Subject: Solar model boats for a race pool

Hello,

We fit out science centres. One of them is getting an outdoor race pool, and we need a solar-powered model boat for it. Visitors aim a boat by hand and let go. It has no battery and no remote control. We expect to buy 10 boats a year and aim for €600 each.

The pool is fresh water, 10 m long and only 100 mm deep at its ends. The start gates are 150 mm wide, and the storage boxes are 500 mm long inside. A boat may weigh 350 g at most. Under a high sun it should cross the pool in 12 seconds. The race rules rate the boats at 2.4 V running and 3 W of panel power under a high sun. The strongest boats of this class push with 1.25 N, so please design for that.

The boats must run straight, and our staff must be able to correct the course by 10 degrees either way. Visitors are rough. A boat must stand on flat concrete with its propeller clear of the ground. It must survive a 10 cm drop on to its lowest point (allow 300 N) and a 30 N sideways knock there against the pool's edge. Whatever steers it should take 10 N sideways. A holed and flooded boat must stay afloat.

Staff should be able to take off the panel or the motor unit at the poolside with small screwdrivers, without soldering. The boats stand in sun and spray all summer.

The maker is a small model workshop. It can't pay for moulds or press tools, and one person builds each boat.

Regards,
Projects office

---

**What the pool and the visitors ask for**

Ten metres in 12 s is 0.83 m/s. The sun gives about 3 W, so mass and drag matter more than anything else. The hard loads come from handling: 300 N up and 30 N sideways at the lowest point, about a hundred times and ten times the boat's weight. Thrust is only 1.25 N.

**Five half cells set the length**

A cell of 114 x 57 mm gives 0.47 V at 1.55 A. Four in series give 1.9 V and 2.9 W, short of both ratings. Five give 2.35 V and 3.6 W, of which I expect about 3.1 W, warm and under resin, with the sun overhead. At the 1.0 A or so that a running boat draws, their voltage settles near 2.4 V. Uncut cells of 114 x 114 mm would need 5 x 114 = 570 mm, longer than the box. Five half cells with their bus bars fit a panel of 316 x 122 mm, and that sets the beam.

A cover of 1 mm glass would weigh 316 x 122 x 1 mm x 2.5 g/cm³ = 96 g. I cast the cells in 0.9 mm of clear epoxy on a 0.5 mm laminate board instead, with 32 g of resin.

**Two floats, because the panel sits high**

A single hull 60 mm wide has a metacentric radius of about 380 x 60³ / 12 / 300,000 = 23 mm, and the panel lies nearly 40 mm above the water. It would roll over. A hull 120 mm wide is stable, but at a Froude number of 0.83 / √(9.81 x 0.4) = 0.42 such a broad hull wastes power in waves. Two floats 30 mm wide and 60 mm apart give about 160 mm of radius, stay slender, and leave a tunnel for the propeller.

Moulded shells would be light, but a €1,500 mould adds €150 to each of ten boats. Routed foam needs no mould. Solid floats of 150 kg/m³ foam would weigh about 160 g the pair and bring the boat to some 380 g. So each is hollowed to walls of 4 mm, about 3 mm at the bilge, in five separate rooms under a glued lid. The pair then weighs 78 g.

**A deck with its grain both ways**

The drop puts 300 N into the middle of a 60 mm span. A plank 42 x 4 mm sees 300 x 60 / 4 / (42 x 4² / 6) = 40 MPa. Spruce carries about 70 MPa along the grain and only a few across it, so one board with its grain along the boat would split. A full 4 mm plywood deck would hold, but weighs about 140 g. I use four spruce planks across the boat, half-lapped under two 15 mm rails: about 50 g.

**Motor at the bow, shaft under the deck**

The propeller's centre must lie 65 mm below the deck's top to stay covered. At 8 degrees the shaft would need 65 / tan 8° = 460 mm behind the point where it crosses the deck, more than the whole deck. At 25 degrees it would lose 9% of its thrust. At 15 degrees it loses 3%, and the motor stands dry at the bow, clear of the panel. The price is an upward push of 1.25 x sin 15° = 0.32 N at the stern, which lowers the bow a little.

**Gearing and torque**

A size 130 toy-car motor is cheap and suits the voltage. At its rated 1.1 A it gives (1.1 - 0.22) x 1.28 = 1.13 mN·m, while a 40 mm propeller takes about 4.2 mN·m at cruising speed. Driven directly, even the panel's full 1.63 A would give it only 1.8 mN·m, and the boat would reach √(1.8 / 4.2) = 65% of its speed, about 0.7 m/s. Stock gears of 8 and 40 teeth give 1.13 x 5 x 0.85 = 4.8 mN·m. At an estimated 2,250 rpm, a pitch of 40 mm advances 1.5 m/s, and with 30% slip the boat makes about 1.05 m/s.

A jammed propeller sees (1.63 - 0.22) x 1.28 x 5 x 0.85 = 7.7 mN·m, because the panel gives no more than 1.63 A. The leads need no fuse for that, but a stalled motor turns 1.63² x 0.68 = 1.8 W into heat, which it isn't yet shown to bear.

The output shaft runs in two reamed bores in a milled acetal housing. The seat at the motor's shaft end is reamed in the same set-up, so the gear centres stay at 12.1 mm. A printed nylon cap clamps the motor.

**Keeping a 2 mm shaft quiet**

On two bushes 247 mm apart, a 2 mm brass shaft whirls at about 2,600 rpm. It runs at 2,250 and reaches about 3,900 out of the water. A third bush in the middle of the tube raises the whirl to an estimated 8,300 rpm. All three are acetal, in a 5 mm aluminium tube.

Thrust goes from propeller to collar, PTFE washer, lower bush and tube, then into the strut and the plank that the tube is glued into, so the gears carry none. A loose acetal link with two cross pins lets the gearbox stand up to 0.5 mm off the shaft's line.

**A strut that takes the ground**

The strut that holds the tube runs on down as a skeg, to 9 mm below the blade tips. It is laser-cut and bent from 2.5 mm aluminium 5052. A 30 N knock bends its foot, at the section through the screw holes, with 30 x 88 / (27.2 x 2.5² / 6) = 93 MPa. It also twists the skeg, where I estimate up to 134 MPa; the yield is about 190 MPa. For the drop I estimate up to 170 MPa, which leaves little in hand.

The fin is 1.5 mm sheet with a sideways foot under one screw. Slacken it with a hex key and a spanner on its nut, turn the fin and tighten. Ten newtons at its tip give 10 x 65 / (20.6 x 1.5² / 6) = 84 MPa in the foot.

**Leads**

The black lead arches from the panel's bow edge to the motor. The red one runs from the stern bar under the panel and rises through the deck slot. Each has a bullet plug, and the two face opposite ways, so they can't be crossed. Epoxy bosses under the panel take tugs off the solder joints.

**Building and service**

The lids go in, a jig holds the floats parallel, and planks and rails are glued on. Strut and bushed tube follow. The gearbox is screwed between its two cheeks before their tenons are glued, so it sets their spacing. Then come shaft, propeller, fin and panel.

To take off the panel, pull both plugs, undo four screws and draw the red lead back through the deck slot. To take out the motor unit, pull the plugs, slacken the coupling screw, slide the shaft aft and undo the four cheek screws.

**Check against the brief**

- Box 500 mm, gate 150 mm: met, 443 and 122 mm.
- 350 g: met by estimate, about 300 g; to be weighed.
- Water 100 mm deep: met by estimate. The floats draw about 17 mm, which puts the skeg some 60 mm down.
- 12 s: to be tested; 1.05 m/s would take about 10 s.
- 2.4 V and 3 W: to be tested; I expect 2.4 V running and 3.1 W from the panel under an overhead sun. With the sun 60 degrees high it gives 2.1 x 1.3 = 2.7 W, a miss. Unless the buyer rates it overhead, it needs stronger cells.
- Thrust of 1.25 N: met as a load; it is small against the strut's 300 N and puts 1.25 / 14 = 0.09 MPa on the PTFE washer, which bears several. This boat itself pushes with about 0.9 N when held still; if the buyer wants 1.25 N from it, it needs more power.
- Side knock of 30 N: to be tested; I expect up to 134 MPa of the skeg's 190.
- 10 N on the fin: met by calculation for strength, 84 MPa of about 190. Whether its one screw holds the trim under a knock is to be tested.
- Drop of 300 N: to be tested. The skeg is the weak spot, at 170 MPa of 190; if it bends, it needs thicker sheet.
- Propeller clear of flat ground: met, by at least 9 mm, with the boat on its skeg and forefeet.
- Afloat when flooded: met; 78 g of this foam is 520 cm³, which displaces 520 g of water against a boat of 300 g.
- Running straight: to be tested in the pool.
- Course correction of 10 degrees: to be tested in the pool. The fin itself turns 10 degrees either way, and at that angle its foot still clears the float by over 2 mm.
- Service with screwdrivers: met.
- Sun and spray: to be tested over a season. All steel outside the bought motor is stainless, and the motor's can is zinc-plated. The spruce needs varnish, which isn't in the model yet.
- €600: not costed; parts and hours must be added up before release. Routed foam, the toy-car motor, stock gears and printed parts serve it.
- One builder, no moulds or press tools: to be tested. A jig holds the floats, and parts are routed, milled, printed or bent. Curling the strut's eye round a rod is still to be tried.

One more weak spot: a boat held still draws about 1.3 A, over the motor's rated 1.1 A. Staff shouldn't leave one pushing against the wall, but runs end there, so this stays open: the motor's heating must be measured, and a stronger motor fitted if it runs too hot.

design.py (build123d, millimetres) builds the pieces and their assembly, and ends with product, the parts list, where each made piece names the folder of its shop programs. Its other words: bodies: what moves as one, the first standing still; joins: how the copies of a body hold; joints: a tree, each at 0 in the pose drawn; couples: gears, screws, belts and cables; cables: drawn only; order: each copy with the way it comes from, and how far; show: about six seconds of the product at work; stands: false if it is held, hung or bolted down; in_place: wound, tied or threaded where it sits; yearly: how many are made in a year; spec: the ratings, loads, sizes and flows of such a product; drives: what moves each axis; balances: it walks, flies, swims or balances. Part 1 of 2:

FILE: design.py
"""Solar racing catamaran: two foam floats, a spruce deck frame, a five-cell panel and a geared motor at the bow.

The bow is +x, port is +y. Stations ("_S") are measured along the shaft line, forward from where it crosses the deck.
"""
import math

from build123d import *


# Deck frame
DECK_L, DECK_W, DECK_T = 432, 122, 4
DECK_CORNER_R, DECK_EDGE_R = 11, 1
RAIL_W = 15
RAIL_Y = DECK_W / 2 - RAIL_W  # inner face of a rail
LAP_L, LAP_T, LAP_R = 5, 2, 3  # half lap of each plank under the rails
WOOD_PLAY = 0.2  # glue line round laps and tenons
BOW_PLANK_W, TUBE_PLANK_W, SLOT_L = 42, 48, 24
STERN_PLANK_W = 30
STRUT_PLANK_W = 42
BOW_PLANK_X = (DECK_L - BOW_PLANK_W) / 2
TUBE_PLANK_X = DECK_L / 2 - BOW_PLANK_W - SLOT_L - TUBE_PLANK_W / 2
STERN_PLANK_X = -(DECK_L - STERN_PLANK_W) / 2
BOW_HOLE_D, BOW_HOLE_PITCH, BOW_HOLE_Y = 2.5, 23, 21  # a pair beside each cheek

# Floats
FLOAT_W, FLOAT_BILGE_R, TUNNEL_W = 30, 16, 60
FLOAT_DEPTH = 48
FLOAT_END = 215
# side view from the stern to the stem: x, height under the deck, radius of the corner
FLOAT_PROFILE = [(-FLOAT_END, 0, 0), (-213, -24, 26), (-182, -43, 50), (-110, -FLOAT_DEPTH, 500),
                 (90, -FLOAT_DEPTH, 800), (187, -38, 18), (194, -20, 10), (FLOAT_END, 0, 0)]
# Each float is hollowed into five watertight rooms, which a flush lid closes on the tunnel side
FLOAT_WALL, FLOAT_LID_T, FLOAT_RIM, FLOAT_LID_PLAY = 4, 4, 2, 0.2
HOLLOW_FROM, HOLLOW_TO, HOLLOW_FLOOR_R, HOLLOW_CORNER_R = -200, 180, 10, 11  # stern and forefoot stay solid
BULKHEADS, BULKHEAD_T = 4, 5  # evenly spaced, the first under the strut plank and the last under the tube plank

# Shaft line
SHAFT_X, SHAFT_ANGLE = 130, 15
SHAFT_D, BORE_D = 2, 2.05  # stock rod in reamed bores
PILOT_DRILL_D, DRILL_POINT = 1.9, 0.3  # the drill ahead of that reamer, and the length of its cone in diameters
END_CHAMFER, EDGE_BREAK = 0.3, 0.2  # lead-in of shafts, bushes and bores; outer edges
FLAT_DEPTH, FLAT_L = 0.25, 4  # flats for the set screws
TUBE_D, TUBE_WALL, TUBE_TOP_S = 5, 0.6, 12
TUBE_L = 250
TUBE_END_S = TUBE_TOP_S - TUBE_L
TUBE_HOLE_D = 5.2  # in plank and strut, with a glue line
TUBE_BUSH_FLANGE = 1  # flush with the tube, which passes strut and plank with its bushes in
BUSH_SEAT_D, BUSH_D, TUBE_BUSH_L, TUBE_SEAT_L = 4, 4.04, 4, 5  # pressed with about 150 N
TUBE_BUSH_BORE = 2.1  # closes to about 2.06 in the tube's ends
# A third bush halves the shaft's span. It slides into the raw bore, and epoxy, injected through a cross hole, keys it by its waist
MIDDLE_BUSH_D, MIDDLE_BUSH_L, MIDDLE_LEAD_IN = 3.7, 9, 0.6
WAIST_D, WAIST_L, KEY_HOLE_D = 3.2, 3, 1.5
TUBE_MIDDLE_S = TUBE_TOP_S - TUBE_L / 2
COUPLING_D, COUPLING_L, COUPLING_S = 4.5, 11, 24
COUPLING_BORE_L, COUPLING_DRILL_L = 9, 9.6
COUPLING_SCREW_D, COUPLING_SCREW_PITCH, COUPLING_SCREW_L, COUPLING_SCREW_IN = 1.2, 0.25, 1.5, 5.5
# A double joint between the cheeks: a black link sits loosely on the coupling's spigot and on the output shaft, and a cross pin
# in each drives it and holds it endways. Either end swivels 3.8 degrees, so the gearbox may stand 0.5 off its line
LINK_D, LINK_BORE, LINK_L, LINK_GRIP, LINK_GAP = 4.5, 2.3, 12.5, 4.5, 0.5
LINK_PIN_D, LINK_PIN_L, LINK_PIN_IN, LINK_HOLE_D = 1, 4, 2, 1.3  # each pin stands so far in from its shaft's end
LINK_S, SPIGOT_L = COUPLING_S + COUPLING_L + LINK_GAP, LINK_GAP + LINK_GRIP
LINK_PINS = [LINK_GRIP - LINK_PIN_IN, LINK_L - LINK_GRIP + LINK_PIN_IN]  # along the link
SPIGOT_PIN = COUPLING_L + SPIGOT_L - LINK_PIN_IN  # along the coupling
SET_SCREW_D, SET_SCREW_PITCH, SET_SCREW_L, SET_SCREW_KEY = 1.6, 0.35, 2, 0.7  # in the collar
SHAFT_GAP = 0.5  # between the propeller shaft and the end of the coupling's bore
PROP_SHAFT_L, PROP_THREAD_L = 294, 5
PROP_SHAFT_S = COUPLING_S + COUPLING_BORE_L - SHAFT_GAP - PROP_SHAFT_L
WASHER_BORE, WASHER_D, WASHER_T, THRUST_PLAY = 2.2, 5, 0.8, 0.05
WASHER_S = TUBE_END_S - TUBE_BUSH_FLANGE - THRUST_PLAY - WASHER_T
COLLAR_D, COLLAR_L, DOG_W, DOG_H = 6, 6, 1.5, 1.5
COLLAR_S = WASHER_S - THRUST_PLAY - COLLAR_L

# Propeller, right-handed
PROP_D, PROP_PITCH, PROP_BLADES, BLADE_EDGE = 40, 40, 3, 0.6
HUB_D, HUB_TAIL_D, HUB_L, HUB_BORE, DOG_PLAY = 6.5, 5, 12, 2.2, 0.4
BLADE_SECTIONS = [(2, 7.5, 3), (5, 9, 2.6), (8, 11, 2), (11, 13.5, 1.5), (14, 14, 1.2), (17, 11.5, 1),
                  (19, 7, 0.8), (PROP_D / 2 - 0.1, 2.5, 0.7)]  # radius, chord, thickness
HUB_S = COLLAR_S - HUB_L

# Strut and fin, each bent from sheet with an inner radius of one thickness
STRUT_T, FIN_T = 2.5, 1.5
STRUT_S, STRUT_FOOT_L, STRUT_FOOT_Y, STRUT_EYE_L, STRUT_WRAP = -215, 34, -21, 10, 285
STRUT_SCREW_Y, STRUT_SCREW_PITCH = -11, 20
STRUT_X = SHAFT_X + STRUT_S * math.cos(math.radians(SHAFT_ANGLE))
STRUT_DROP = -STRUT_S * math.sin(math.radians(SHAFT_ANGLE)) - DECK_T
# Aft of its eye the strut runs on down as a skeg, whose heel reaches under the blades and takes the ground.
# It springs back from a side knock of 30 N and from the 300 N of a 10 cm drop
SKEG_W, SKEG_DEPTH, SKEG_RAKE, SKEG_R, SKEG_RELIEF = 20, 38, 8, 4, STRUT_T
HEEL_GAP, HEEL_PAST, HEEL_R = 3, 3, 1.5
FIN_X, FIN_FOOT_L, FOOT_R = -202, 24, 3
FIN_FOOT_Y = 5 - TUNNEL_W / 2  # clear of the float, so that the fin trims 12 degrees each way
FIN_PROFILE = [(FIN_FOOT_L / 2, -14, 20), (18, -44, 30), (8, -66, 8), (-FIN_FOOT_L / 2, -66, 3)]  # x, height, radius
M3_CLEAR, M3_SCREW_L, M3_WASHER_T = 3.4, 12, 0.5

# The floor touches the sole of the skeg
UNDER_DECK_Z = STRUT_DROP + SKEG_DEPTH
DECK_Z = UNDER_DECK_Z + DECK_T

# The fin's screw, whose black head stands on the stern plank
FIN_SCREW_X, FIN_SCREW_Y = -207, -19

# Cheeks
CHEEK_T, CHEEK_GAP, CHEEK_H = 4.5, 22, 38
CHEEK_X, CHEEK_L, CHEEK_BOW_H, CHEEK_RAKE = 169, 58, 37, 1
CHEEK_RISE = 16  # sloping top edge over the shaft line
CHEEK_AFT_R, CHEEK_PEAK_R, CHEEK_BOW_R, CHEEK_EDGE_R = 9, 25, 5, 1.5
CHEEK_SCREW_S, CHEEK_SCREW_RISE = (55, 89), 11.2
CHEEK_BORE_D, CHEEK_BORE_DEPTH = 6, 2
CHEEK_HOLE_D = 2.4  # a close fit on the screws: the gearbox goes back within 0.2 of its line at the link
CHEEK_FILLET_R = 2
TENON_L, RELIEF_R = 20, 1.1
TAPPING_D, TAPPING_CLEAR, SHORT_SCREW_L = 2.2, 2.7, 8

# Motor: the standard 130 can (FA-130), with the small boss at its shaft and the large one on its brush cap
MOTOR_S = 61.5  # its front face
MOTOR_D, MOTOR_FLATS, MOTOR_L, MOTOR_END_L, MOTOR_END_STEP = 20.1, 15.1, 25, 5, 0.5
MOTOR_BOSS_D, MOTOR_BOSS_H, MOTOR_SHAFT_L = 6.1, 1.6, 9
BRUSH_BOSS_D, BRUSH_BOSS_H = 10, 2
KNURL_L, KNURL_TEETH, KNURL_DEPTH = 4.5, 12, 0.08
TAG_AT, TAG_PITCH, TAG_W, TAG_T, TAG_TOP = 22.5, 5, 2, 0.4, 14

# Stock gears of toy racing cars, 5 to 1
MODULE, PINION_TEETH, WHEEL_TEETH, BACKLASH, PRESSURE_ANGLE, MESH_PLAY = 0.5, 8, 40, 0.05, 20, 0.1
CENTRES = MODULE * (PINION_TEETH + WHEEL_TEETH) / 2 + MESH_PLAY
ROOT_ROUND = 0.3 * MODULE
PINION_W, PINION_BORE = 5, 1.95
WHEEL_W, WHEEL_HUB_D, WHEEL_HUB_L, WHEEL_BOSS_D, WHEEL_BOSS_H = 3, 8, 4, 4, 0.5
WHEEL_SCREW_D, WHEEL_SCREW_PITCH, WHEEL_SCREW_L, WHEEL_SCREW_KEY = 2, 0.4, 3, 0.9
WHEEL_L = WHEEL_HUB_L + WHEEL_W + WHEEL_BOSS_H
WHEEL_PLAY, BEARING_WALL = 0.2, 2.5
WHEEL_S = MOTOR_S - BEARING_WALL - WHEEL_PLAY - WHEEL_L
WHEEL_SCREW_S = WHEEL_S + WHEEL_HUB_L / 2
PINION_S = WHEEL_S + WHEEL_HUB_L + WHEEL_W + WHEEL_PLAY - PINION_W
OUTPUT_S = LINK_S + LINK_L - LINK_GRIP
OUTPUT_L = 17.5

# Gear housing and motor cap: x forward from the motor's face, z up from the output shaft
HOUSING_TOP, HOUSING_FOOT, CRADLE_FLOOR, HOUSING_END, END_SLOPE = 15.5, -3.5, 4.5, 33, 5
BAY_FORE = -BEARING_WALL
BAY_AFT = BAY_FORE - WHEEL_L - 2 * WHEEL_PLAY
HOUSING_AFT = BAY_AFT - BEARING_WALL
BAY_TOP, PINION_ROOM_W, CAN_ROOM_W, ROOM_R, MOTOR_PLAY, SEAT_LEAD_IN = 9, 12, 16, 1.5, 0.25, 0.5
CAN_ROOM_L = MOTOR_L + MOTOR_PLAY
FORK_PLAY, BOSS_CLEAR = 0.05, 1  # round the motor's bosses, in the housing and in the cap
SHAFT_FORK_D, BRUSH_FORK_D = MOTOR_BOSS_D + FORK_PLAY, BRUSH_BOSS_D + FORK_PLAY
PILOT_D, PILOT_DEPTH = 1.7, 6.5
CAP_SCREW_Y, LUG_R = 8.3, 2.7
CAP_SCREWS = [(-3.7, CAP_SCREW_Y), (30.3, -CAP_SCREW_Y)]
CAP_PEG, PEG_D, PEG_L, PEG_HOLE_D, PEG_HOLE_DEPTH = (CAP_SCREWS[0][0], -CAP_SCREW_Y), 2, 2, 2.4, 2
CLAMP_GAP = 0.4  # under the cap's feet, so that its screws squeeze the motor into the forks
CAP_Z = HOUSING_TOP + CLAMP_GAP
CAP_WALL, CAP_END_WALL, CAP_FOOT_T, CAP_FOOT_AFT, CAP_EDGE_R = 1.4, 0.9, 2, -6.6, 0.8
WINDOW_FROM, WINDOW_TO, WINDOW_SILL, WINDOW_TOP = 7.5, 20, 11, 21
GRIP_AT, GRIP_R, GRIP_Y, GRIP_T = (3.5, 21), 4.5, 4.5, 3.5
RIB_R, RIB_Y, RIB_Z, RIB_L = 1.3, 4.5, 22.4, 21  # a round rib on each shoulder

# Panel: the cells are cast in clear epoxy on a thin glass-epoxy board, and the three bend as one plate.
# A 10 N fingertip puts 40 MPa of pressure into a cell and next to no pull; 45 K of sun lengthen the panel by 0.15.
PANEL_X, PANEL_L, PANEL_W, PANEL_R = -40, 316, 122, 6
BOARD_T, COVER_T = 0.5, 0.9  # the resin stands 0.3 over the top ribbons
PANEL_SCREW_PITCH, PANEL_SCREW_L = 306, 9.5
PANEL_SCREW_Y = RAIL_Y + RAIL_W / 2
PANEL_SCREW_XS = [PANEL_X - PANEL_SCREW_PITCH / 2, PANEL_X + PANEL_SCREW_PITCH / 2]
SLIP_BORE, SLIP_D, SLIP_T = 2.7, 6, 0.5  # PTFE under each head: an end of the panel slips at 75 N, half of what would buckle it
PAD_W, PAD_T, WOOD_PILOT_D = 14, 4, 1.5
REST_W, RESTS = 6, 3  # along each rail, and one more beside the strut's screws
REST_XS = [PANEL_SCREW_XS[0] + (k + 1) * PANEL_SCREW_PITCH / (RESTS + 1) for k in range(RESTS)]
CELLS, CELL_L, CELL_W, CELL_GAP = 5, 57, 114, 2
CELL_T = 0.2
CELL_PITCH = CELL_L + CELL_GAP
STRING_L = CELLS * CELL_PITCH - CELL_GAP
RIBBON_W, RIBBON_PITCH = 2, 57
RIBBON_YS = [-RIBBON_PITCH / 2, RIBBON_PITCH / 2]
RIBBON_T, RIBBON_SHORT, RIBBON_BEND_R, RIBBON_BEND = 0.2, 1, 1, 20
BAR_W, BAR_L = 4, 62
BAR_X = STRING_L / 2 + CELL_GAP + BAR_W / 2
END_RIBBON_L = CELL_L - RIBBON_SHORT + CELL_GAP + BAR_W
# The panel is cast flat, without leads. Each lead is then soldered to its bar through a slot in the board, and potted in a boss
# of epoxy underneath, in which it runs along the bar and turns toward the bow: 19 mm of it are gripped all round
LEAD_SLOT_W, LEAD_SLOT_L, LEAD_WAY_D = 3, 6, 1.5
LEAD_RUN, LEAD_BEND_R, LEAD_OUT = 14, 5, 7  # from the solder joint to the corner, and from there to the boss's mouth
POT_T, POT_MARGIN, POT_R = 3, 4, 3
RED_LEAD_Y = 16
POTS = [(-BAR_X, RED_LEAD_Y), (BAR_X, 0)]  # the leads' corners: plus, minus
PANEL_Z = DECK_Z + PAD_T
CELL_Z = PANEL_Z + BOARD_T + RIBBON_T
PANEL_TOP_Z = PANEL_Z + BOARD_T + COVER_T

# Leads, each with a 2 mm bullet plug and socket in green sleeve; the two face opposite ways, so that they can't be crossed
LEAD_D = 1.4
SLEEVE_D, SOCKET_L, PLUG_L, PIN_D, PIN_L = 3.2, 10, 8, 2, 6
BLACK_PLUG_AT, BLACK_PLUG_WAY = (174, 0, DECK_Z + 45), (-18, 1, -8)
RED_PLUG_AT, RED_PLUG_WAY = (166, 10, DECK_Z + 39), (13, -2, 10)

PLANKS = [(BOW_PLANK_X, BOW_PLANK_W), (TUBE_PLANK_X, TUBE_PLANK_W), (STRUT_X, STRUT_PLANK_W), (STERN_PLANK_X, STERN_PLANK_W)]
LOW = (Align.CENTER, Align.CENTER, Align.MIN)
HIGH = (Align.CENTER, Align.CENTER, Align.MAX)
ALONG = Vector(1, 0, 0).rotate(Axis.Y, -SHAFT_ANGLE)
ABOVE = Vector(0, 0, 1).rotate(Axis.Y, -SHAFT_ANGLE)


def shaft_point(s, rise=0, y=0):
    """A point at station s, so far over the shaft line."""
    return Vector(SHAFT_X, y, DECK_Z) + ALONG * s + ABOVE * rise


def rounded_polygon(corners):
    """A face through corners (x, y, radius)."""
    with BuildSketch() as outline:
        with BuildLine():
            Polyline([c[:2] for c in corners], close=True)
        make_face()
        for x, y, radius in corners:
            if radius:
                fillet(outline.vertices().sort_by_distance((x, y, 0))[0], radius)
    return outline.sketch


# ---------------------------------------------------------------- hull and deck

def float_outline():
    """Side view of a float, drawn on past the deck so that the bilge runs out through the top."""
    (x0, y0, _), (x1, y1, _) = FLOAT_PROFILE[:2]
    (x2, y2, _), (x3, y3, _) = FLOAT_PROFILE[-2:]
    past = FLOAT_W
    stern = (x0 + (x0 - x1) * past / (y0 - y1), past, 0)
    stem = (x3 + (x3 - x2) * past / (y3 - y2), past, 0)
    return rounded_polygon([stern, *FLOAT_PROFILE[1:-1], stem])


def hollow_outline(start, end):
    """The side view between two places along the float, less the walls, with round corners."""
    with BuildSketch() as inside:
        add(float_outline())
        with Locations((start - FLOAT_WALL, 0)):
            Rectangle(end - start + 2 * FLOAT_WALL, 2 * FLOAT_DEPTH, align=(Align.MIN, Align.MAX), mode=Mode.INTERSECT)
        offset(amount=-FLOAT_WALL - HOLLOW_CORNER_R)
        offset(amount=HOLLOW_CORNER_R)
    return inside.sketch


def float_rooms():
    bulkheads = [STRUT_X + k * (TUBE_PLANK_X - STRUT_X) / (BULKHEADS - 1) for k in range(BULKHEADS)]
    starts, ends = [HOLLOW_FROM, *(x + BULKHEAD_T / 2 for x in bulkheads)], [*(x - BULKHEAD_T / 2 for x in bulkheads), HOLLOW_TO]
    return [hollow_outline(start, end) for start, end in zip(starts, ends)]


def hollow(outline):
    """One room, with its floor rounded to follow the bilge."""
    with BuildPart() as room:
        extrude(outline, FLOAT_W - FLOAT_WALL, dir=(0, 0, 1))
        fillet(room.faces().sort_by(Axis.Z)[-1].edges(), HOLLOW_FLOOR_R)
    return room.part


def lid_outline(play=0):
    """With play, the rebate that takes the lid."""
    with BuildSketch() as lid:
        add(hollow_outline(HOLLOW_FROM, HOLLOW_TO))
        offset(amount=FLOAT_WALL - FLOAT_RIM - FLOAT_LID_PLAY + play)
    return lid.sketch


def make_starboard_float():
    """It lies on its flat tunnel side: y is up, z is outboard."""
    with BuildPart() as hull:
        extrude(float_outline(), FLOAT_W, dir=(0, 0, 1))
        outboard = hull.faces().sort_by(Axis.Z)[-1]
        fillet(outboard.edges().sort_by(Axis.Y)[:-1], FLOAT_BILGE_R)
        split(bisect_by=Plane.XZ, keep=Keep.TOP)
        add([hollow(room) for room in float_rooms()], mode=Mode.SUBTRACT)
        extrude(lid_outline(FLOAT_LID_PLAY), FLOAT_LID_T, dir=(0, 0, 1), mode=Mode.SUBTRACT)
    return hull.part


def make_port_float():
    with BuildPart() as hull:
        add(make_starboard_float())
        mirror(about=Plane.YZ, mode=Mode.REPLACE)
    return hull.part


def make_float_lid():
    """Flat, so that one piece serves both floats."""
    with BuildPart() as lid:
        extrude(lid_outline(), FLOAT_LID_T, dir=(0, 0, 1))
    return lid.part


def rail_outline():
    end = DECK_L / 2
    return rounded_polygon([(-end, 0, 0), (end, 0, 0), (end, RAIL_W, DECK_CORNER_R), (-end, RAIL_W, DECK_CORNER_R)])


def lap_outlines():
    """The rebate for each plank's tongue; those at the ends run out of the rail."""
    laps = []
    for x, width in PLANKS:
        run_out = 2 * LAP_R * ((x == BOW_PLANK_X) - (x == STERN_PLANK_X))
        with BuildSketch() as lap:
            with Locations((x + run_out / 2, 0)):
                RectangleRounded(width + abs(run_out) + 2 * WOOD_PLAY, 2 * (LAP_L + WOOD_PLAY), LAP_R)
        laps.append(lap.sketch)
    return laps


def make_port_rail():
    with BuildPart() as rail:
        extrude(rail_outline(), DECK_T, dir=(0, 0, 1))
        fillet(rail.faces().sort_by(Axis.Z)[-1].edges().sort_by(Axis.Y)[3:], DECK_EDGE_R)
        for lap in lap_outlines():
            extrude(lap, LAP_T, mode=Mode.SUBTRACT)
        with Locations([(x, RAIL_W / 2, DECK_T) for x in PANEL_SCREW_XS]):
            Hole(WOOD_PILOT_D / 2)
    return rail.part


def make_starboard_rail():
    with BuildPart() as rail:
        add(make_port_rail())
        mirror(about=Plane.XZ, mode=Mode.REPLACE)
    return rail.part


def plank_outline(width, end=0):
    """end: 1 or -1 keeps the corners square on the side that ends the deck."""
    reach = RAIL_Y + LAP_L
    return rounded_polygon([(u * width / 2, v * reach, 0 if u == end else LAP_R) for u, v in ((-1, -1), (1, -1), (1, 1), (-1, 1))])


def plank(width, end=0):
    """A cross plank, grain along y, with a tongue under each rail."""
    with BuildPart() as board:
        extrude(plank_outline(width, end), LAP_T, dir=(0, 0, 1))
        Box(width, 2 * RAIL_Y, DECK_T, align=LOW)
    return board.part


def mortise_outline():
    """With a relief in each corner, which the cheek's shoulders cover."""
    length, width = TENON_L + WOOD_PLAY, CHEEK_T + WOOD_PLAY
    with BuildSketch() as mortise:
        Rectangle(length, width)
        with GridLocations(1, width - 2 * RELIEF_R, 1, 2):
            SlotCenterToCenter(length, 2 * RELIEF_R)
    return mortise.sketch


def bow_holes():
    return [(u * BOW_HOLE_PITCH / 2, v * BOW_HOLE_Y) for u, v in ((-1, -1), (1, -1), (1, 1), (-1, 1))]


def make_bow_plank():
    with BuildPart() as board:
        add(plank(BOW_PLANK_W, 1))
        with BuildSketch():
            with GridLocations(1, CHEEK_GAP + CHEEK_T, 1, 2):
                add(mortise_outline())
        extrude(amount=DECK_T, mode=Mode.SUBTRACT)
        with Locations([(x, y, DECK_T) for x, y in bow_holes()]):
            Hole(BOW_HOLE_D / 2)
    return board.part


def make_tube_plank():
    with BuildPart() as board:
        add(plank(TUBE_PLANK_W))
        with BuildSketch(Plane((SHAFT_X - TUBE_PLANK_X, 0, DECK_T), z_dir=ALONG)):
            Circle(TUBE_HOLE_D / 2)
        extrude(amount=TUBE_PLANK_W, both=True, mode=Mode.SUBTRACT)
    return board.part


def make_strut_plank():
    with BuildPart() as board:
        add(plank(STRUT_PLANK_W))
        with Locations((0, STRUT_SCREW_Y, DECK_T)), GridLocations(STRUT_SCREW_PITCH, 1, 2, 1):
            Hole(M3_CLEAR / 2)
    return board.part


def make_stern_plank():
    with BuildPart() as board:
        add(plank(STERN_PLANK_W, -1))
        with Locations((FIN_SCREW_X - STERN_PLANK_X, FIN_SCREW_Y, DECK_T)):
            Hole(M3_CLEAR / 2)
    return board.part


def make_panel_pad():
    with BuildPart() as pad:
        Box(PAD_W, PAD_W, PAD_T, align=LOW)
        with Locations((0, 0, PAD_T)):
            Hole(WOOD_PILOT_D / 2)
    return pad.part


def make_panel_rest():
    with BuildPart() as rest:
        Box(REST_W, PAD_W, PAD_T, align=LOW)
    return rest.part


def cheek_screws():
    """In the cheek's side view, from the middle of its tenon's root."""
    return [((p := shaft_point(s, CHEEK_SCREW_RISE)).X - BOW_PLANK_X, p.Z - DECK_Z) for s in CHEEK_SCREW_S]


def cheek_outline():
    """Side view above the deck; the top edge follows the shaft, then falls a little toward the bow."""
    slope = math.radians(SHAFT_ANGLE)
    aft, bow = CHEEK_X - BOW_PLANK_X, CHEEK_X + CHEEK_L - BOW_PLANK_X
    aft_top = (CHEEK_X - SHAFT_X) * math.tan(slope) + CHEEK_RISE / math.cos(slope)
    peak = aft + (CHEEK_H - aft_top) / math.tan(slope)
    return rounded_polygon([(aft + CHEEK_RAKE, 0, 0), (bow, 0, 0), (bow, CHEEK_BOW_H, CHEEK_BOW_R), (peak, CHEEK_H, CHEEK_PEAK_R), (aft, aft_top, CHEEK_AFT_R)])


def tenon_outline():
    """Relieved at the root, so that the shoulders seat on the plank."""
    with BuildSketch() as tenon:
        Rectangle(TENON_L, DECK_T, align=(Align.CENTER, Align.MAX))
        with Locations((-TENON_L / 2, -RELIEF_R), (TENON_L / 2, -RELIEF_R)):
            Circle(RELIEF_R, mode=Mode.SUBTRACT)
    return tenon.sketch


def make_starboard_cheek():
    """Lies on its inner face: y is up, z is outboard."""
    with BuildPart() as cheek:
        extrude(cheek_outline(), CHEEK_T, dir=(0, 0, 1))
        fillet(cheek.faces().sort_by(Axis.Z)[-1].edges().sort_by(Axis.Y)[1:], CHEEK_EDGE_R)
        extrude(tenon_outline(), CHEEK_T)
        with Locations([(x, y, CHEEK_T) for x, y in cheek_screws()]):
            CounterBoreHole(CHEEK_HOLE_D / 2, CHEEK_BORE_D / 2, CHEEK_BORE_DEPTH)
    return cheek.part


def make_port_cheek():
    with BuildPart() as cheek:
        add(make_starboard_cheek())
        mirror(about=Plane.YZ, mode=Mode.REPLACE)
    return cheek.part


def make_cheek_fillet():
    """Epoxy, wiped round in the corner between a cheek's outer face and the plank."""
    with BuildPart() as bead:
        with BuildSketch(Plane.YZ):
            Rectangle(CHEEK_FILLET_R, CHEEK_FILLET_R, align=Align.MIN)
            with Locations((CHEEK_FILLET_R + EDGE_BREAK, CHEEK_FILLET_R + EDGE_BREAK)):
                Circle(CHEEK_FILLET_R, mode=Mode.SUBTRACT)
        extrude(amount=BOW_PLANK_W / 2, both=True)
    return bead.part


def bent_foot(thick, length, face_y, end_y):
    """A foot under z = 0, bent to starboard from an upright sheet whose starboard face lies at face_y."""
    inner, outer = thick, 2 * thick
    with BuildPart() as foot:
        with BuildSketch(Plane.YZ):
            with Locations((face_y - inner, -outer)):
                Circle(outer)
                Circle(inner, mode=Mode.SUBTRACT)
                Rectangle(outer, outer, align=Align.MIN, mode=Mode.INTERSECT)
            with Locations((end_y, -thick)):
                Rectangle(face_y - inner - end_y, thick, align=Align.MIN)
        extrude(amount=length / 2, both=True)
        fillet(foot.edges().filter_by(Axis.Z).group_by(Axis.Y)[0], FOOT_R)
    return foot.part


def strut_point(along, rise=0):
    """In the strut's side view, so far along the shaft line from its middle and so far over it."""
    p = ALONG * along + ABOVE * rise
    return p.X, p.Z - STRUT_DROP


EYE_FROM, EYE_TO = SKEG_RELIEF / 2, SKEG_RELIEF / 2 + STRUT_EYE_L


def strut_outline():
    """Leg and skeg in side view, with a relief between the skeg and the eye's curl."""
    top, sole, guard = -2 * STRUT_T, -STRUT_DROP - SKEG_DEPTH, PROP_D / 2 + HEEL_GAP
    root_aft, root_fore = strut_point(-EYE_FROM - SKEG_W), strut_point(-EYE_FROM)
    throat = strut_point(-EYE_FROM - SKEG_W - guard * math.tan(math.radians(SHAFT_ANGLE)), -guard)
    heel = strut_point(HUB_S + HUB_L / 2 - HEEL_PAST - STRUT_S, -guard)
    with BuildSketch() as outline:
        add(rounded_polygon([(-STRUT_FOOT_L / 2, top, 0), (*root_aft, 0), (*throat, SKEG_R), (*heel, HEEL_R), (heel[0], sole, HEEL_R),
                             (root_fore[0] - SKEG_RAKE, sole, SKEG_R), (*root_fore, 0), (*strut_point(EYE_TO), 0), (STRUT_FOOT_L / 2, top, 0)]))
        with Locations(strut_point(0)):
            Circle(SKEG_RELIEF / 2, mode=Mode.SUBTRACT)
    return outline.sketch


def make_strut():
    inner = TUBE_HOLE_D / 2
    with BuildPart() as strut:
        with BuildSketch(Plane.XZ.offset(-inner)):
            add(strut_outline())
        extrude(amount=-STRUT_T)
        with BuildSketch(Plane((0, inner + STRUT_T / 2, -STRUT_DROP), x_dir=ALONG, z_dir=ABOVE)):
            with Locations(((EYE_FROM + EYE_TO) / 2, 0)):
                Rectangle(STRUT_EYE_L, STRUT_T)
        revolve(axis=Axis((0, 0, -STRUT_DROP), -ALONG), revolution_arc=STRUT_WRAP)  # the eye round the tube
        add(bent_foot(STRUT_T, STRUT_FOOT_L, inner, STRUT_FOOT_Y))
        with Locations((0, STRUT_SCREW_Y, 0)), GridLocations(STRUT_SCREW_PITCH, 1, 2, 1):
            Hole(M3_CLEAR / 2, STRUT_T)
    return strut.part


def make_fin():
    top = -2 * FIN_T
    with BuildPart() as fin:
        with BuildSketch(Plane.XZ):
            add(rounded_polygon([(-FIN_FOOT_L / 2, top, 0), (FIN_FOOT_L / 2, top, 0), *FIN_PROFILE]))
        extrude(amount=FIN_T / 2, both=True)
        add(bent_foot(FIN_T, FIN_FOOT_L, -FIN_T / 2, FIN_FOOT_Y))
        with Locations((FIN_SCREW_X - FIN_X, FIN_SCREW_Y, 0)):
            Hole(M3_CLEAR / 2, FIN_T)
    return fin.part


# ---------------------------------------------------------------- shaft line

def bore(d, low, high, lead_in=END_CHAMFER):
    """A hole along z with a lead-in at each mouth."""
    r, c = d / 2, lead_in
    with BuildPart() as hole:
        with BuildSketch(Plane.XZ):
            Polygon((0, low), (r + c, low), (r, low + c), (r, high - c), (r + c, high), (0, high), align=None)
        revolve()
    return hole.part


def cross_holes(d, heights):
    """Sketch of holes along x, through the axis."""
    with BuildSketch(Plane.YZ) as holes:
        with Locations([(0, z) for z in heights]):
            Circle(d / 2)
    return holes.sketch


def make_shaft_tube():
    with BuildPart() as tube:
        Cylinder(TUBE_D / 2, TUBE_L, align=LOW)
        Cylinder(TUBE_D / 2 - TUBE_WALL, TUBE_L, align=LOW, mode=Mode.SUBTRACT)
        with Locations((0, 0, 0), (0, 0, TUBE_L - TUBE_SEAT_L)):
            Cylinder(BUSH_SEAT_D / 2, TUBE_SEAT_L, align=LOW, mode=Mode.SUBTRACT)
        mouths = tube.edges().filter_by(GeomType.CIRCLE).group_by(Axis.Z)
        chamfer([end.sort_by(SortBy.RADIUS)[0] for end in (mouths[0], mouths[-1])], END_CHAMFER)
        extrude(cross_holes(KEY_HOLE_D, [TUBE_L / 2]), TUBE_D, both=True, mode=Mode.SUBTRACT)
    return tube.part


def make_tube_bush():
    """Flange under z = 0; pressed into the tube up to it."""
    with BuildPart() as sleeve:
        Cylinder(BUSH_D / 2, TUBE_BUSH_L, align=LOW)
        chamfer(sleeve.edges().sort_by(Axis.Z)[-1], END_CHAMFER)
        Cylinder(TUBE_D / 2, TUBE_BUSH_FLANGE, align=HIGH)
        add(bore(TUBE_BUSH_BORE, -TUBE_BUSH_FLANGE, TUBE_BUSH_L), mode=Mode.SUBTRACT)
    return sleeve.part


def make_middle_bush():
    """Its wide lead-ins pick the shaft's end up from the tube's wall."""
    with BuildPart() as sleeve:
        Cylinder(MIDDLE_BUSH_D / 2, MIDDLE_BUSH_L)
        Cylinder(MIDDLE_BUSH_D / 2, WAIST_L, mode=Mode.SUBTRACT)
        Cylinder(WAIST_D / 2, WAIST_L)
        add(bore(TUBE_BUSH_BORE, -MIDDLE_BUSH_L / 2, MIDDLE_BUSH_L / 2, MIDDLE_LEAD_IN), mode=Mode.SUBTRACT)
    return sleeve.part


def make_bush_key():
    """The epoxy in the middle bush's waist and in the tube's cross hole, wiped flush."""
    with BuildPart() as key:
        extrude(cross_holes(KEY_HOLE_D, [0]), TUBE_D, both=True)
        Cylinder(TUBE_D / 2, WAIST_L, mode=Mode.INTERSECT)
        Cylinder(TUBE_D / 2 - TUBE_WALL, WAIST_L)
        Cylinder(WAIST_D / 2, WAIST_L, mode=Mode.SUBTRACT)
    return key.part


def shaft(length, flats):
    with BuildPart() as rod:
        Cylinder(SHAFT_D / 2, length, align=LOW)
        chamfer(rod.edges().filter_by(GeomType.CIRCLE), END_CHAMFER)
        with Locations([(SHAFT_D - FLAT_DEPTH, 0, z) for z in flats]):
            Box(SHAFT_D, SHAFT_D, FLAT_L, mode=Mode.SUBTRACT)
    return rod.part


PROP_SHAFT_FLATS = [COLLAR_S + COLLAR_L / 2 - PROP_SHAFT_S, COUPLING_S + COUPLING_SCREW_IN - PROP_SHAFT_S]
OUTPUT_FLATS = [WHEEL_SCREW_S - OUTPUT_S]


def make_propeller_shaft():
    """The end at z = 0 is threaded M2 for the propeller's nut."""
    return shaft(PROP_SHAFT_L, PROP_SHAFT_FLATS)


def make_output_shaft():
    """The end at z = 0 is drilled for the link's pin."""
    with BuildPart() as rod:
        add(shaft(OUTPUT_L, OUTPUT_FLATS))
        extrude(cross_holes(LINK_PIN_D, [LINK_PIN_IN]), SHAFT_D, both=True, mode=Mode.SUBTRACT)
    return rod.part


def make_coupling():
    """A socket for the propeller shaft, with a spigot that is drilled for the link's pin."""
    with BuildPart() as sleeve:
        Cylinder(COUPLING_D / 2, COUPLING_L, align=LOW)
        Cylinder(SHAFT_D / 2, COUPLING_L + SPIGOT_L, align=LOW)
        chamfer(sleeve.edges().sort_by(Axis.Z)[-1], END_CHAMFER)
        chamfer(sleeve.edges().filter_by(GeomType.CIRCLE).group_by(SortBy.RADIUS)[-1], EDGE_BREAK)
        with BuildSketch(Plane.XZ):  # the reamed bore, and the drill's end beyond it
            r, drill = BORE_D / 2, PILOT_DRILL_D / 2
            Polygon((0, 0), (r + END_CHAMFER, 0), (r, END_CHAMFER), (r, COUPLING_BORE_L), (drill, COUPLING_BORE_L), (drill, COUPLING_DRILL_L),
                    (0, COUPLING_DRILL_L + DRILL_POINT * PILOT_DRILL_D), align=None)
        revolve(mode=Mode.SUBTRACT)
        with BuildSketch(Plane.YZ):
            with Locations((0, COUPLING_SCREW_IN)):
                Circle(COUPLING_SCREW_D / 2)
        extrude(amount=COUPLING_D, mode=Mode.SUBTRACT)
        extrude(cross_holes(LINK_PIN_D, [SPIGOT_PIN]), SHAFT_D, both=True, mode=Mode.SUBTRACT)
    return sleeve.part


def make_coupling_link():
    with BuildPart() as link:
        Cylinder(LINK_D / 2, LINK_L, align=LOW)
        chamfer(link.edges().sort_by(Axis.Z)[-1], EDGE_BREAK)
        add(bore(LINK_BORE, 0, LINK_L), mode=Mode.SUBTRACT)
        extrude(cross_holes(LINK_HOLE_D, LINK_PINS), LINK_D, both=True, mode=Mode.SUBTRACT)
    return link.part


def make_drive_collar():
    """Takes the thrust on its top face; the two dogs under z = 0 turn the propeller."""
    with BuildPart() as collar:
        Cylinder(COLLAR_D / 2, COLLAR_L, align=LOW)
        chamfer(collar.edges().sort_by(Axis.Z)[-1], EDGE_BREAK)
        with BuildSketch():
            Circle(COLLAR_D / 2)
            Rectangle(COLLAR_D, DOG_W, mode=Mode.INTERSECT)
        extrude(amount=-DOG_H)
        add(bore(BORE_D, -DOG_H, COLLAR_L), mode=Mode.SUBTRACT)
        with BuildSketch(Plane.YZ):
            with Locations((0, COLLAR_L / 2)):
                Circle(SET_SCREW_D / 2)
        extrude(amount=COLLAR_D, mode=Mode.SUBTRACT)
    return collar.part


def blade_section(chord, thick):
    """A lens of two arcs with a land at each edge."""
    with BuildSketch() as lens:
        with BuildLine():
            for side in (-1, 1):
                ThreePointArc((-side * chord / 2, side * BLADE_EDGE / 2), (0, side * thick / 2), (side * chord / 2, side * BLADE_EDGE / 2))
                Line((side * chord / 2, side * BLADE_EDGE / 2), (side * chord / 2, -side * BLADE_EDGE / 2))
        make_face()
    return lens.sketch


def make_propeller():
    with BuildPart() as blade:
        for radius, chord, thick in BLADE_SECTIONS:
            with BuildSketch(Plane.YZ.offset(radius)):
                with Locations((0, HUB_L / 2)):
                    add(blade_section(chord, thick), rotation=math.degrees(math.atan2(PROP_PITCH, math.tau * radius)))
        loft()
    with BuildPart() as screw:
        with BuildSketch(Plane.XZ):
            with BuildLine():
                ThreePointArc((HUB_TAIL_D / 2, 0), (HUB_D / 2, 0.7 * HUB_L), (COLLAR_D / 2, HUB_L))
                Polyline((COLLAR_D / 2, HUB_L), (0, HUB_L), (0, 0), (HUB_TAIL_D / 2, 0))
            make_face()
        revolve()
        with PolarLocations(0, PROP_BLADES, start_angle=180):
            add(blade.part)
        add(bore(HUB_BORE, 0, HUB_L), mode=Mode.SUBTRACT)
        with Locations((0, 0, HUB_L)):  # notch for the collar's dogs
            Box(2 * HUB_D, DOG_W + DOG_PLAY, DOG_H + DOG_PLAY, align=HIGH, mode=Mode.SUBTRACT)
    return screw.part


# ---------------------------------------------------------------- gearbox

def gear_outline(teeth):
    """Involute teeth, the first on +x."""
    pressure = math.radians(PRESSURE_ANGLE)
    pitch = MODULE * teeth / 2
    base, tip, root = pitch * math.cos(pressure), pitch + MODULE, pitch - 1.25 * MODULE
    thickness = MODULE * math.pi / 2 - BACKLASH

    def flank(radius, side, turn):
        roll = math.acos(min(base / radius, 1))
        half = thickness / (2 * pitch) + math.tan(pressure) - pressure - math.tan(roll) + roll
        return radius * math.cos(turn + side * half), radius * math.sin(turn + side * half)

    foot = root + ROOT_ROUND  # where the flank leaves the rounded root
    start = max(base, foot)
    radii = [start, (start + tip) / 2, tip]
    with BuildSketch() as outline:
        with BuildLine():
            for k in range(teeth):
                turn = k * math.tau / teeth
                for side in (-1, 1):
                    ThreePointArc([flank(r, side, turn) for r in radii])
                    if foot < base:
                        Line(flank(foot, side, turn), flank(base, side, turn))
                RadiusArc(flank(tip, -1, turn), flank(tip, 1, turn), -tip)
                ThreePointArc(flank(foot, 1, turn), flank(root, 0, turn + math.pi / teeth), flank(foot, -1, turn + math.tau / teeth))
        make_face()
    return outline.sketch


def make_pinion():
    with BuildPart() as gear:
        extrude(gear_outline(PINION_TEETH), PINION_W, dir=(0, 0, 1))
        Cylinder(PINION_BORE / 2, PINION_W, align=LOW, mode=Mode.SUBTRACT)
        chamfer(gear.edges().filter_by(GeomType.CIRCLE).filter_by(lambda e: e.is_closed), END_CHAMFER)
    return gear.part


def make_gear_wheel():
    with BuildPart() as gear:
        with BuildSketch(Plane.XY.offset(WHEEL_HUB_L)):
            add(gear_outline(WHEEL_TEETH))
        extrude(amount=WHEEL_W)
        Cylinder(WHEEL_HUB_D / 2, WHEEL_HUB_L, align=LOW)
        Cylinder(WHEEL_BOSS_D / 2, WHEEL_L, align=LOW)
        add(bore(BORE_D, 0, WHEEL_L), mode=Mode.SUBTRACT)
        with BuildSketch(Plane.YZ):
            with Locations((0, WHEEL_HUB_L / 2)):
                Circle(WHEEL_SCREW_D / 2)
        extrude(amount=WHEEL_HUB_D, mode=Mode.SUBTRACT)
    return gear.part


def can_outline(round_by=0, flats_by=0):
    """Section of the 130 can, flats upright, on the motor's axis; grown by so much on the round and on each flat."""
    with BuildSketch() as can:
        with Locations((0, CENTRES)):
            Circle(MOTOR_D / 2 + round_by)
            Rectangle(MOTOR_FLATS + 2 * flats_by, 2 * MOTOR_D, mode=Mode.INTERSECT)
    return can.sketch


def fork_outline(width, lead_in=SEAT_LEAD_IN):
    """A half-round seat on the motor's axis, open to the housing's top."""
    half, low = width / 2, HOUSING_TOP - SEAT_LEAD_IN
    with BuildSketch() as fork:
        with Locations((0, CENTRES)):
            Circle(half)
        Polygon((-half, CENTRES), (half, CENTRES), (half, low), (half + lead_in, HOUSING_TOP), (-half - lead_in, HOUSING_TOP), (-half, low), align=None)
    return fork.sketch


def room_outline(start, end, width):
    with BuildSketch() as room:
        with Locations(((start + end) / 2, 0)):
            RectangleRounded(end - start, width, ROOM_R)
    return room.sketch


def can_room():
    return room_outline(0, CAN_ROOM_L, CAN_ROOM_W)


def pinion_room():
    return room_outline(BAY_AFT, BAY_FORE, PINION_ROOM_W)


def make_gear_housing():
    """The output shaft runs in the two walls of the gear bay. The 130 motor lies on its bosses in two forks;
    the one at its shaft is reamed with those bearings, which sets the gear centres."""
    half, bar = CHEEK_GAP / 2, (Align.MIN, Align.CENTER, Align.MIN)
    with BuildPart() as housing:
        with BuildSketch(Plane.XZ):
            Polygon((HOUSING_AFT, HOUSING_FOOT), (0, HOUSING_FOOT), (0, CRADLE_FLOOR), (HOUSING_END, CRADLE_FLOOR), (HOUSING_END, HOUSING_TOP),
                    (HOUSING_AFT + END_SLOPE, HOUSING_TOP), (HOUSING_AFT, HOUSING_TOP - END_SLOPE), align=None)
        extrude(amount=half, both=True)
        with BuildSketch(Plane.XZ):  # the port corner slopes; the starboard one carries the cap's forward screw
            Polygon((HOUSING_END, HOUSING_TOP - END_SLOPE), (HOUSING_END, HOUSING_TOP), (HOUSING_END - END_SLOPE, HOUSING_TOP), align=None)
        extrude(amount=-half, mode=Mode.SUBTRACT)
        with Locations((BAY_AFT, 0, HOUSING_FOOT)):  # bay for the wheel, which comes in from below
            Box(BAY_FORE - BAY_AFT, CHEEK_GAP, BAY_TOP - HOUSING_FOOT, align=bar, mode=Mode.SUBTRACT)
        for room in (pinion_room(), can_room()):  # both are open below, so that spray runs off
            extrude(room, HOUSING_TOP, dir=(0, 0, 1), mode=Mode.SUBTRACT)
        with BuildSketch(Plane.XY.offset(HOUSING_TOP - SEAT_LEAD_IN)):
            add(can_room())
        extrude(amount=SEAT_LEAD_IN, taper=-45, mode=Mode.SUBTRACT)
        for start, end, fork in ((HOUSING_AFT, BAY_AFT, fork_outline(SHAFT_FORK_D, 0)), (BAY_FORE, 0, fork_outline(SHAFT_FORK_D)),
                                 (CAN_ROOM_L, HOUSING_END, fork_outline(BRUSH_FORK_D))):
            with BuildSketch(Plane.YZ.offset(start)):
                add(fork)
            extrude(amount=end - start, mode=Mode.SUBTRACT)
        with Locations((WINDOW_FROM, 0, WINDOW_SILL)):  # the lower half of the side windows
            Box(WINDOW_TO - WINDOW_FROM, CHEEK_GAP, HOUSING_TOP, align=bar, mode=Mode.SUBTRACT)
        with BuildSketch(Plane.YZ):  # the two bearings
            Circle(BORE_D / 2)
        extrude(amount=HOUSING_AFT, mode=Mode.SUBTRACT)
        chamfer(housing.edges().sort_by_distance((HOUSING_AFT, 0, 0))[0], END_CHAMFER)
        for side in (-1, 1):
            with Locations([Plane((s - MOTOR_S, side * half, CHEEK_SCREW_RISE), z_dir=(0, side, 0)).location for s in CHEEK_SCREW_S]):
                Cylinder(PILOT_D / 2, PILOT_DEPTH, align=HIGH, mode=Mode.SUBTRACT)
        with Locations([(x, y, HOUSING_TOP) for x, y in CAP_SCREWS]):
            Hole(PILOT_D / 2, HOUSING_TOP - CRADLE_FLOOR)
        with Locations((*CAP_PEG, HOUSING_TOP)):
            Cylinder(PEG_HOLE_D / 2, PEG_HOLE_DEPTH, align=HIGH, mode=Mode.SUBTRACT)
    return housing.part


def make_motor_cap():
    """A saddle that bears on the can's crown only."""
    half = CHEEK_GAP / 2 - EDGE_BREAK
    foot_w = half - PINION_ROOM_W / 2
    with BuildPart() as cap:
        with BuildSketch(Plane.YZ.offset(-CAP_WALL)) as arch:
            add(can_outline(CAP_WALL, CAP_WALL + MOTOR_PLAY))
            fillet(arch.vertices(), 2 * CAP_WALL)
        extrude(amount=CAN_ROOM_L + CAP_WALL + CAP_END_WALL)
        fillet([e for f in cap.faces().filter_by(Axis.X) for e in f.edges()], CAP_EDGE_R)
        split(bisect_by=Plane.XY.offset(CAP_Z))
        with BuildSketch(Plane.XZ.offset(-GRIP_Y)):  # finger grip
            with Locations(GRIP_AT):
                Circle(GRIP_R)
        extrude(amount=-GRIP_T)
        with BuildSketch(Plane.XY.offset(RIB_Z)):  # ribs
            with Locations((RIB_L / 2, RIB_Y)):
                SlotOverall(RIB_L, 2 * RIB_R)
                Rectangle(RIB_L, RIB_R, align=(Align.CENTER, Align.MAX), mode=Mode.SUBTRACT)
        mirror(revolve(axis=Axis((0, RIB_Y, RIB_Z), (1, 0, 0))), Plane.XZ)
        with BuildSketch(Plane.XY.offset(CAP_Z)):  # two feet aft, one forward
            with Locations([(CAP_FOOT_AFT, side * (half - foot_w / 2)) for side in (-1, 1)]):
                RectangleRounded(WINDOW_FROM - CAP_FOOT_AFT, foot_w, CAP_EDGE_R, align=(Align.MIN, Align.CENTER))
            with Locations((WINDOW_TO, foot_w / 2 - half)):
                RectangleRounded(CAP_SCREWS[1][0] + LUG_R - WINDOW_TO, foot_w, CAP_EDGE_R, align=(Align.MIN, Align.CENTER))
        extrude(amount=CAP_FOOT_T)
        with BuildSketch(Plane.YZ):
            add(can_outline(0, MOTOR_PLAY))
        extrude(amount=CAN_ROOM_L, mode=Mode.SUBTRACT)
        for boss, reach in ((MOTOR_BOSS_D, HOUSING_AFT), (BRUSH_BOSS_D, HOUSING_END)):
            with BuildSketch(Plane.YZ):
                with Locations((0, CENTRES)):
                    Circle((boss + BOSS_CLEAR) / 2)
            extrude(amount=reach, mode=Mode.SUBTRACT)
        with BuildSketch(Plane.XZ):  # side windows, which leave the can's flats bare
            with Locations((WINDOW_FROM, WINDOW_SILL)):
                RectangleRounded(WINDOW_TO - WINDOW_FROM, WINDOW_TOP - WINDOW_SILL, CAP_EDGE_R, align=Align.MIN)
        extrude(amount=CHEEK_GAP, both=True, mode=Mode.SUBTRACT)
        with Locations((TAG_AT, 0, CENTRES)):  # the motor's solder tags stand through here
            Box(TAG_W + 1, TAG_PITCH + 2, MOTOR_D, align=LOW, mode=Mode.SUBTRACT)
        with Locations([(x, y, CAP_Z) for x, y in CAP_SCREWS]):
            Cylinder(TAPPING_CLEAR / 2, CAP_FOOT_T, align=LOW, mode=Mode.SUBTRACT)
        with Locations((*CAP_PEG, CAP_Z)):
            Cylinder(PEG_D / 2, PEG_L, align=HIGH)
        chamfer(cap.edges().sort_by(Axis.Z)[0], END_CHAMFER)
    return cap.part


def make_motor():
    """Front face on z = 0, shaft toward +z, solder tags toward +x."""
    with BuildPart() as motor:
        with BuildSketch():
            Circle(MOTOR_D / 2)
            Rectangle(MOTOR_D, MOTOR_FLATS, mode=Mode.INTERSECT)
        extrude(amount=MOTOR_END_L - MOTOR_L)
        fillet(motor.faces().sort_by(Axis.Z)[-1].edges(), 0.9)
        with BuildSketch(Plane.XY.offset(-MOTOR_L)):  # brush cap
            Circle(MOTOR_D / 2 - MOTOR_END_STEP)
            Rectangle(MOTOR_D, MOTOR_FLATS - 2 * MOTOR_END_STEP, mode=Mode.INTERSECT)
        extrude(amount=MOTOR_END_L)
        Cylinder(MOTOR_BOSS_D / 2, MOTOR_BOSS_H, align=LOW)
        with Locations((0, 0, -MOTOR_L)):
            Cylinder(BRUSH_BOSS_D / 2, BRUSH_BOSS_H, align=HIGH)
        with Locations([(0, side * TAG_PITCH / 2, -TAG_AT) for side in (-1, 1)]):
            Box(TAG_TOP, TAG_T, TAG_W, align=(Align.MIN, Align.CENTER, Align.CENTER))
        with Locations((0, 0, -MOTOR_L - MOTOR_BOSS_H / 2)):
            Cylinder(SHAFT_D / 2 + 0.02, 2 * MOTOR_L, align=LOW, mode=Mode.SUBTRACT)
    return motor.part


def make_motor_shaft():
    with BuildPart() as rotor:
        with Locations((0, 0, MOTOR_SHAFT_L)):
            Cylinder(SHAFT_D / 2, MOTOR_SHAFT_L + MOTOR_L + MOTOR_BOSS_H / 2 - 0.1, align=HIGH)
        chamfer(rotor.edges().sort_by(Axis.Z)[-1], END_CHAMFER)
        with BuildSketch(Plane.XY.offset(MOTOR_SHAFT_L)):  # straight knurl for the pinion
            with PolarLocations(SHAFT_D / 2, KNURL_TEETH, start_angle=180 / KNURL_TEETH):
                RegularPolygon(KNURL_DEPTH, 4)
        extrude(amount=-KNURL_L, mode=Mode.SUBTRACT)
    return rotor.part


# ---------------------------------------------------------------- panel

def panel_outline():
    with BuildSketch() as outline:
        RectangleRounded(PANEL_L, PANEL_W, PANEL_R)
    return outline.sketch


def panel_holes():
    return [(x - PANEL_X, side * PANEL_SCREW_Y) for x in PANEL_SCREW_XS for side in (-1, 1)]


def lead_slots(places):
    """Under the bars, from each solder joint toward its lead's corner."""
    with BuildSketch() as slots:
        with Locations([(x, y - LEAD_RUN + LEAD_SLOT_L / 2) for x, y in places]):
            SlotCenterToCenter(LEAD_SLOT_L, LEAD_SLOT_W, rotation=90)
    return slots.sketch

def make_panel_board():
    with BuildPart() as board:
        extrude(panel_outline(), BOARD_T)
        extrude(lead_slots(POTS), BOARD_T, dir=(0, 0, 1), mode=Mode.SUBTRACT)
        with Locations([(x, y, BOARD_T) for x, y in panel_holes()]):
            Hole(TAPPING_CLEAR / 2)
    return board.part


def make_panel_cover():
    """The resin on the board: it lies under, between and over the cells, and leaves each bar bare over its slot."""
    with BuildPart() as cover:
        extrude(panel_outline(), COVER_T)
        extrude(lead_slots(POTS), RIBBON_T, dir=(0, 0, 1), mode=Mode.SUBTRACT)
        with Locations((0, 0, RIBBON_T)):
            with GridLocations(CELL_PITCH, 1, CELLS, 1):
                Box(CELL_L, CELL_W, CELL_T, align=LOW, mode=Mode.SUBTRACT)
            with GridLocations(2 * BAR_X, 1, 2, 1):
                Box(BAR_W, BAR_L, CELL_T, align=LOW, mode=Mode.SUBTRACT)
        with GridLocations(1, RIBBON_PITCH, 1, 2):
            Box(2 * BAR_X + BAR_W, RIBBON_W, CELL_T + 2 * RIBBON_T, align=LOW, mode=Mode.SUBTRACT)
        with Locations([(x, y, COVER_T) for x, y in panel_holes()]):
            Hole(TAPPING_CLEAR / 2)
    return cover.part


def potted_way():
    """A lead's centre line from the bar to the boss's mouth, with the board's underside at z = 0."""
    with BuildLine() as way:
        FilletPolyline((0, -LEAD_RUN, BOARD_T + RIBBON_T - LEAD_D / 2), (0, 0, -POT_T / 2), (LEAD_OUT, 0, -POT_T / 2), radius=LEAD_BEND_R)
    return way.wire()


def make_lead_potting():
    """A boss under the board, which also fills the slot up to the bar and so seals the solder joint."""
    way = potted_way()
    with BuildPart() as boss:
        with BuildSketch():
            with Locations((-POT_MARGIN, -LEAD_RUN - POT_MARGIN)):
                RectangleRounded(POT_MARGIN + LEAD_OUT, LEAD_RUN + 2 * POT_MARGIN, POT_R, align=Align.MIN)
        extrude(amount=-POT_T)
        extrude(lead_slots([(0, 0)]), BOARD_T + RIBBON_T, dir=(0, 0, 1))
        with BuildSketch(Plane(way @ 0, z_dir=way % 0)):
            Circle(LEAD_WAY_D / 2)
        sweep(path=way, mode=Mode.SUBTRACT)
    return boss.part


def strip(length, width, thick):
    with BuildPart() as flat:
        Box(length, width, thick, align=LOW)
    return flat.part


def make_cell():
    return strip(CELL_L, CELL_W, CELL_T)


def make_bus_bar():
    return strip(BAR_W, BAR_L, CELL_T)


def make_end_ribbon():
    return strip(END_RIBBON_L, RIBBON_W, RIBBON_T)


def ribbon_path():
    """Centre line in side view: along the front of one cell, down through the gap, along the back of the next."""
    reach, step = CELL_PITCH - CELL_GAP / 2 - RIBBON_SHORT, (CELL_T + RIBBON_T) / 2
    run = step / math.tan(math.radians(RIBBON_BEND))
    return [(-reach, step), (-run, step), (run, -step), (reach, -step)]


def make_link_ribbon():
    with BuildPart() as ribbon:
        with BuildLine(Plane.XZ) as path:
            FilletPolyline(ribbon_path(), radius=RIBBON_BEND_R)
        x, z = ribbon_path()[0]
        with BuildSketch(Plane.YZ.offset(x)):
            with Locations((0, z)):
                Rectangle(RIBBON_W, RIBBON_T)
        sweep(path=path.wire())
    return ribbon.part


def make_bullet_socket():
    with BuildPart() as socket:
        Cylinder(SLEEVE_D / 2, SOCKET_L, align=LOW)
        chamfer(socket.edges().sort_by(Axis.Z)[0], (SLEEVE_D - LEAD_D) / 3)
        with Locations((0, 0, SOCKET_L)):
            Hole(PIN_D / 2, PIN_L + 0.5)
    return socket.part


def make_bullet_plug():
    with BuildPart() as plug:
        Cylinder(SLEEVE_D / 2, PLUG_L, align=LOW)
        Cylinder(PIN_D / 2, PIN_L, align=HIGH)
        ends = plug.edges().filter_by(GeomType.CIRCLE).sort_by(Axis.Z)
        chamfer([ends[0], ends[-1]], (SLEEVE_D - LEAD_D) / 3)
    return plug.part


# ---------------------------------------------------------------- standard parts

def make_pan_screw(d, length, head_d, head_h, tip_d, tip_l):
    with BuildPart() as screw:
        Cylinder(head_d / 2, head_h, align=LOW)
        fillet(screw.edges().sort_by(Axis.Z)[-1], head_h / 2)
        Cylinder(d / 2, length - tip_l, align=HIGH)
        with Locations((0, 0, -length)):
            Cone(tip_d / 2, d / 2, tip_l, align=LOW)
        with Locations((0, 0, head_h)), PolarLocations(0, 2, angular_range=180):
            Box(head_d / 2, d / 4, 0.6 * head_h, align=HIGH, mode=Mode.SUBTRACT)  # cross recess
    return screw.part


def make_tapping_screw(length):
    return make_pan_screw(TAPPING_D, length, 4.2, 1.8, 0.4, 1.8)


def make_cap_screw(d, length, head_d, key):
    with BuildPart() as screw:
        Cylinder(head_d / 2, d, align=LOW)
        Cylinder(d / 2, length, align=HIGH)
        ends = screw.edges().filter_by(GeomType.CIRCLE).sort_by(Axis.Z)
        chamfer([ends[0], ends[-1]], d / 10)
        with BuildSketch(Plane.XY.offset(d)):
            RegularPolygon(key / 2, 6, major_radius=False)
        extrude(amount=-d / 2, mode=Mode.SUBTRACT)
    return screw.part


def make_set_screw(d, length, key):
    with BuildPart() as screw:
        Cylinder(d / 2, length, align=HIGH)
        chamfer(screw.edges().sort_by(Axis.Z)[0], EDGE_BREAK)
        with BuildSketch():
            RegularPolygon(key / 2, 6, major_radius=False)
        extrude(amount=-0.4 * length, mode=Mode.SUBTRACT)
    return screw.part


def make_coupling_screw():
    with BuildPart() as screw:
        Cylinder(COUPLING_SCREW_D / 2, COUPLING_SCREW_L, align=HIGH)
        chamfer(screw.edges().sort_by(Axis.Z)[0], EDGE_BREAK)
        Box(COUPLING_SCREW_D, 0.2, 0.4, align=HIGH, mode=Mode.SUBTRACT)  # slot
    return screw.part


def make_lock_nut(d, flats, hexagon, height):
    with BuildPart() as nut:
        with BuildSketch():
            RegularPolygon(flats / 2, 6, major_radius=False)
        extrude(amount=hexagon)
        Cylinder(0.47 * flats, height, align=LOW)
        Cylinder(d / 2, height, align=LOW, mode=Mode.SUBTRACT)
    return nut.part


def make_spring_pin(d, length):
    with BuildPart() as pin:
        Cylinder(d / 2, length, rotation=(0, 90, 0))
        chamfer(pin.edges().filter_by(GeomType.CIRCLE), d / 10)
    return pin.part


def make_washer(bore, d, thick):
    with BuildPart() as washer:
        Cylinder(d / 2, thick, align=LOW)
        Cylinder(bore / 2, thick, align=LOW, mode=Mode.SUBTRACT)
    return washer.part


# ---------------------------------------------------------------- places

def forward(s, rise=0):
    """On the shaft line, z toward the bow and x up."""
    return Plane(shaft_point(s, rise), x_dir=ABOVE, z_dir=ALONG).location


def aftward(s, rise=0):
    return Plane(shaft_point(s, rise), x_dir=ABOVE, z_dir=-ALONG).location


def upright(s, rise=0, y=0):
    """Square to the shaft line, x toward the bow."""
    return Plane(shaft_point(s, rise, y), x_dir=ALONG, z_dir=ABOVE).location


def on_flat(s, length):
    """A set screw whose tip bears on a shaft's flat."""
    return upright(s, SHAFT_D / 2 - FLAT_DEPTH + length)


def outboard(x, y, z):
    """z away from the centre plane, y up."""
    side = math.copysign(1, y)
    return Plane((x, y, z), x_dir=(-side, 0, 0), z_dir=(0, side, 0)).location


def on_lead(at, way, along=0):
    return Plane(Vector(at) + Vector(way).normalized() * along, z_dir=way).location


PLUGS = [(BLACK_PLUG_AT, BLACK_PLUG_WAY), (RED_PLUG_AT, RED_PLUG_WAY)]
CELL_XS = [PANEL_X + (k - (CELLS - 1) / 2) * CELL_PITCH for k in range(CELLS)]
END_RIBBON_X = BAR_X + (BAR_W - END_RIBBON_L) / 2
STRUT_SCREW_XS = [STRUT_X - STRUT_SCREW_PITCH / 2, STRUT_X + STRUT_SCREW_PITCH / 2]
CHEEK_SCREW_Y = CHEEK_GAP / 2 + CHEEK_T - CHEEK_BORE_DEPTH
RESTS_AT = [*(((x, side * (RAIL_Y + REST_W / 2)), f"{name} rail-1") for x in REST_XS for side, name in ((-1, "Starboard"), (1, "Port"))),
            ((STRUT_X, 0), "Strut plank-1")]
UPSIDE_DOWN = (180, 0, 0)
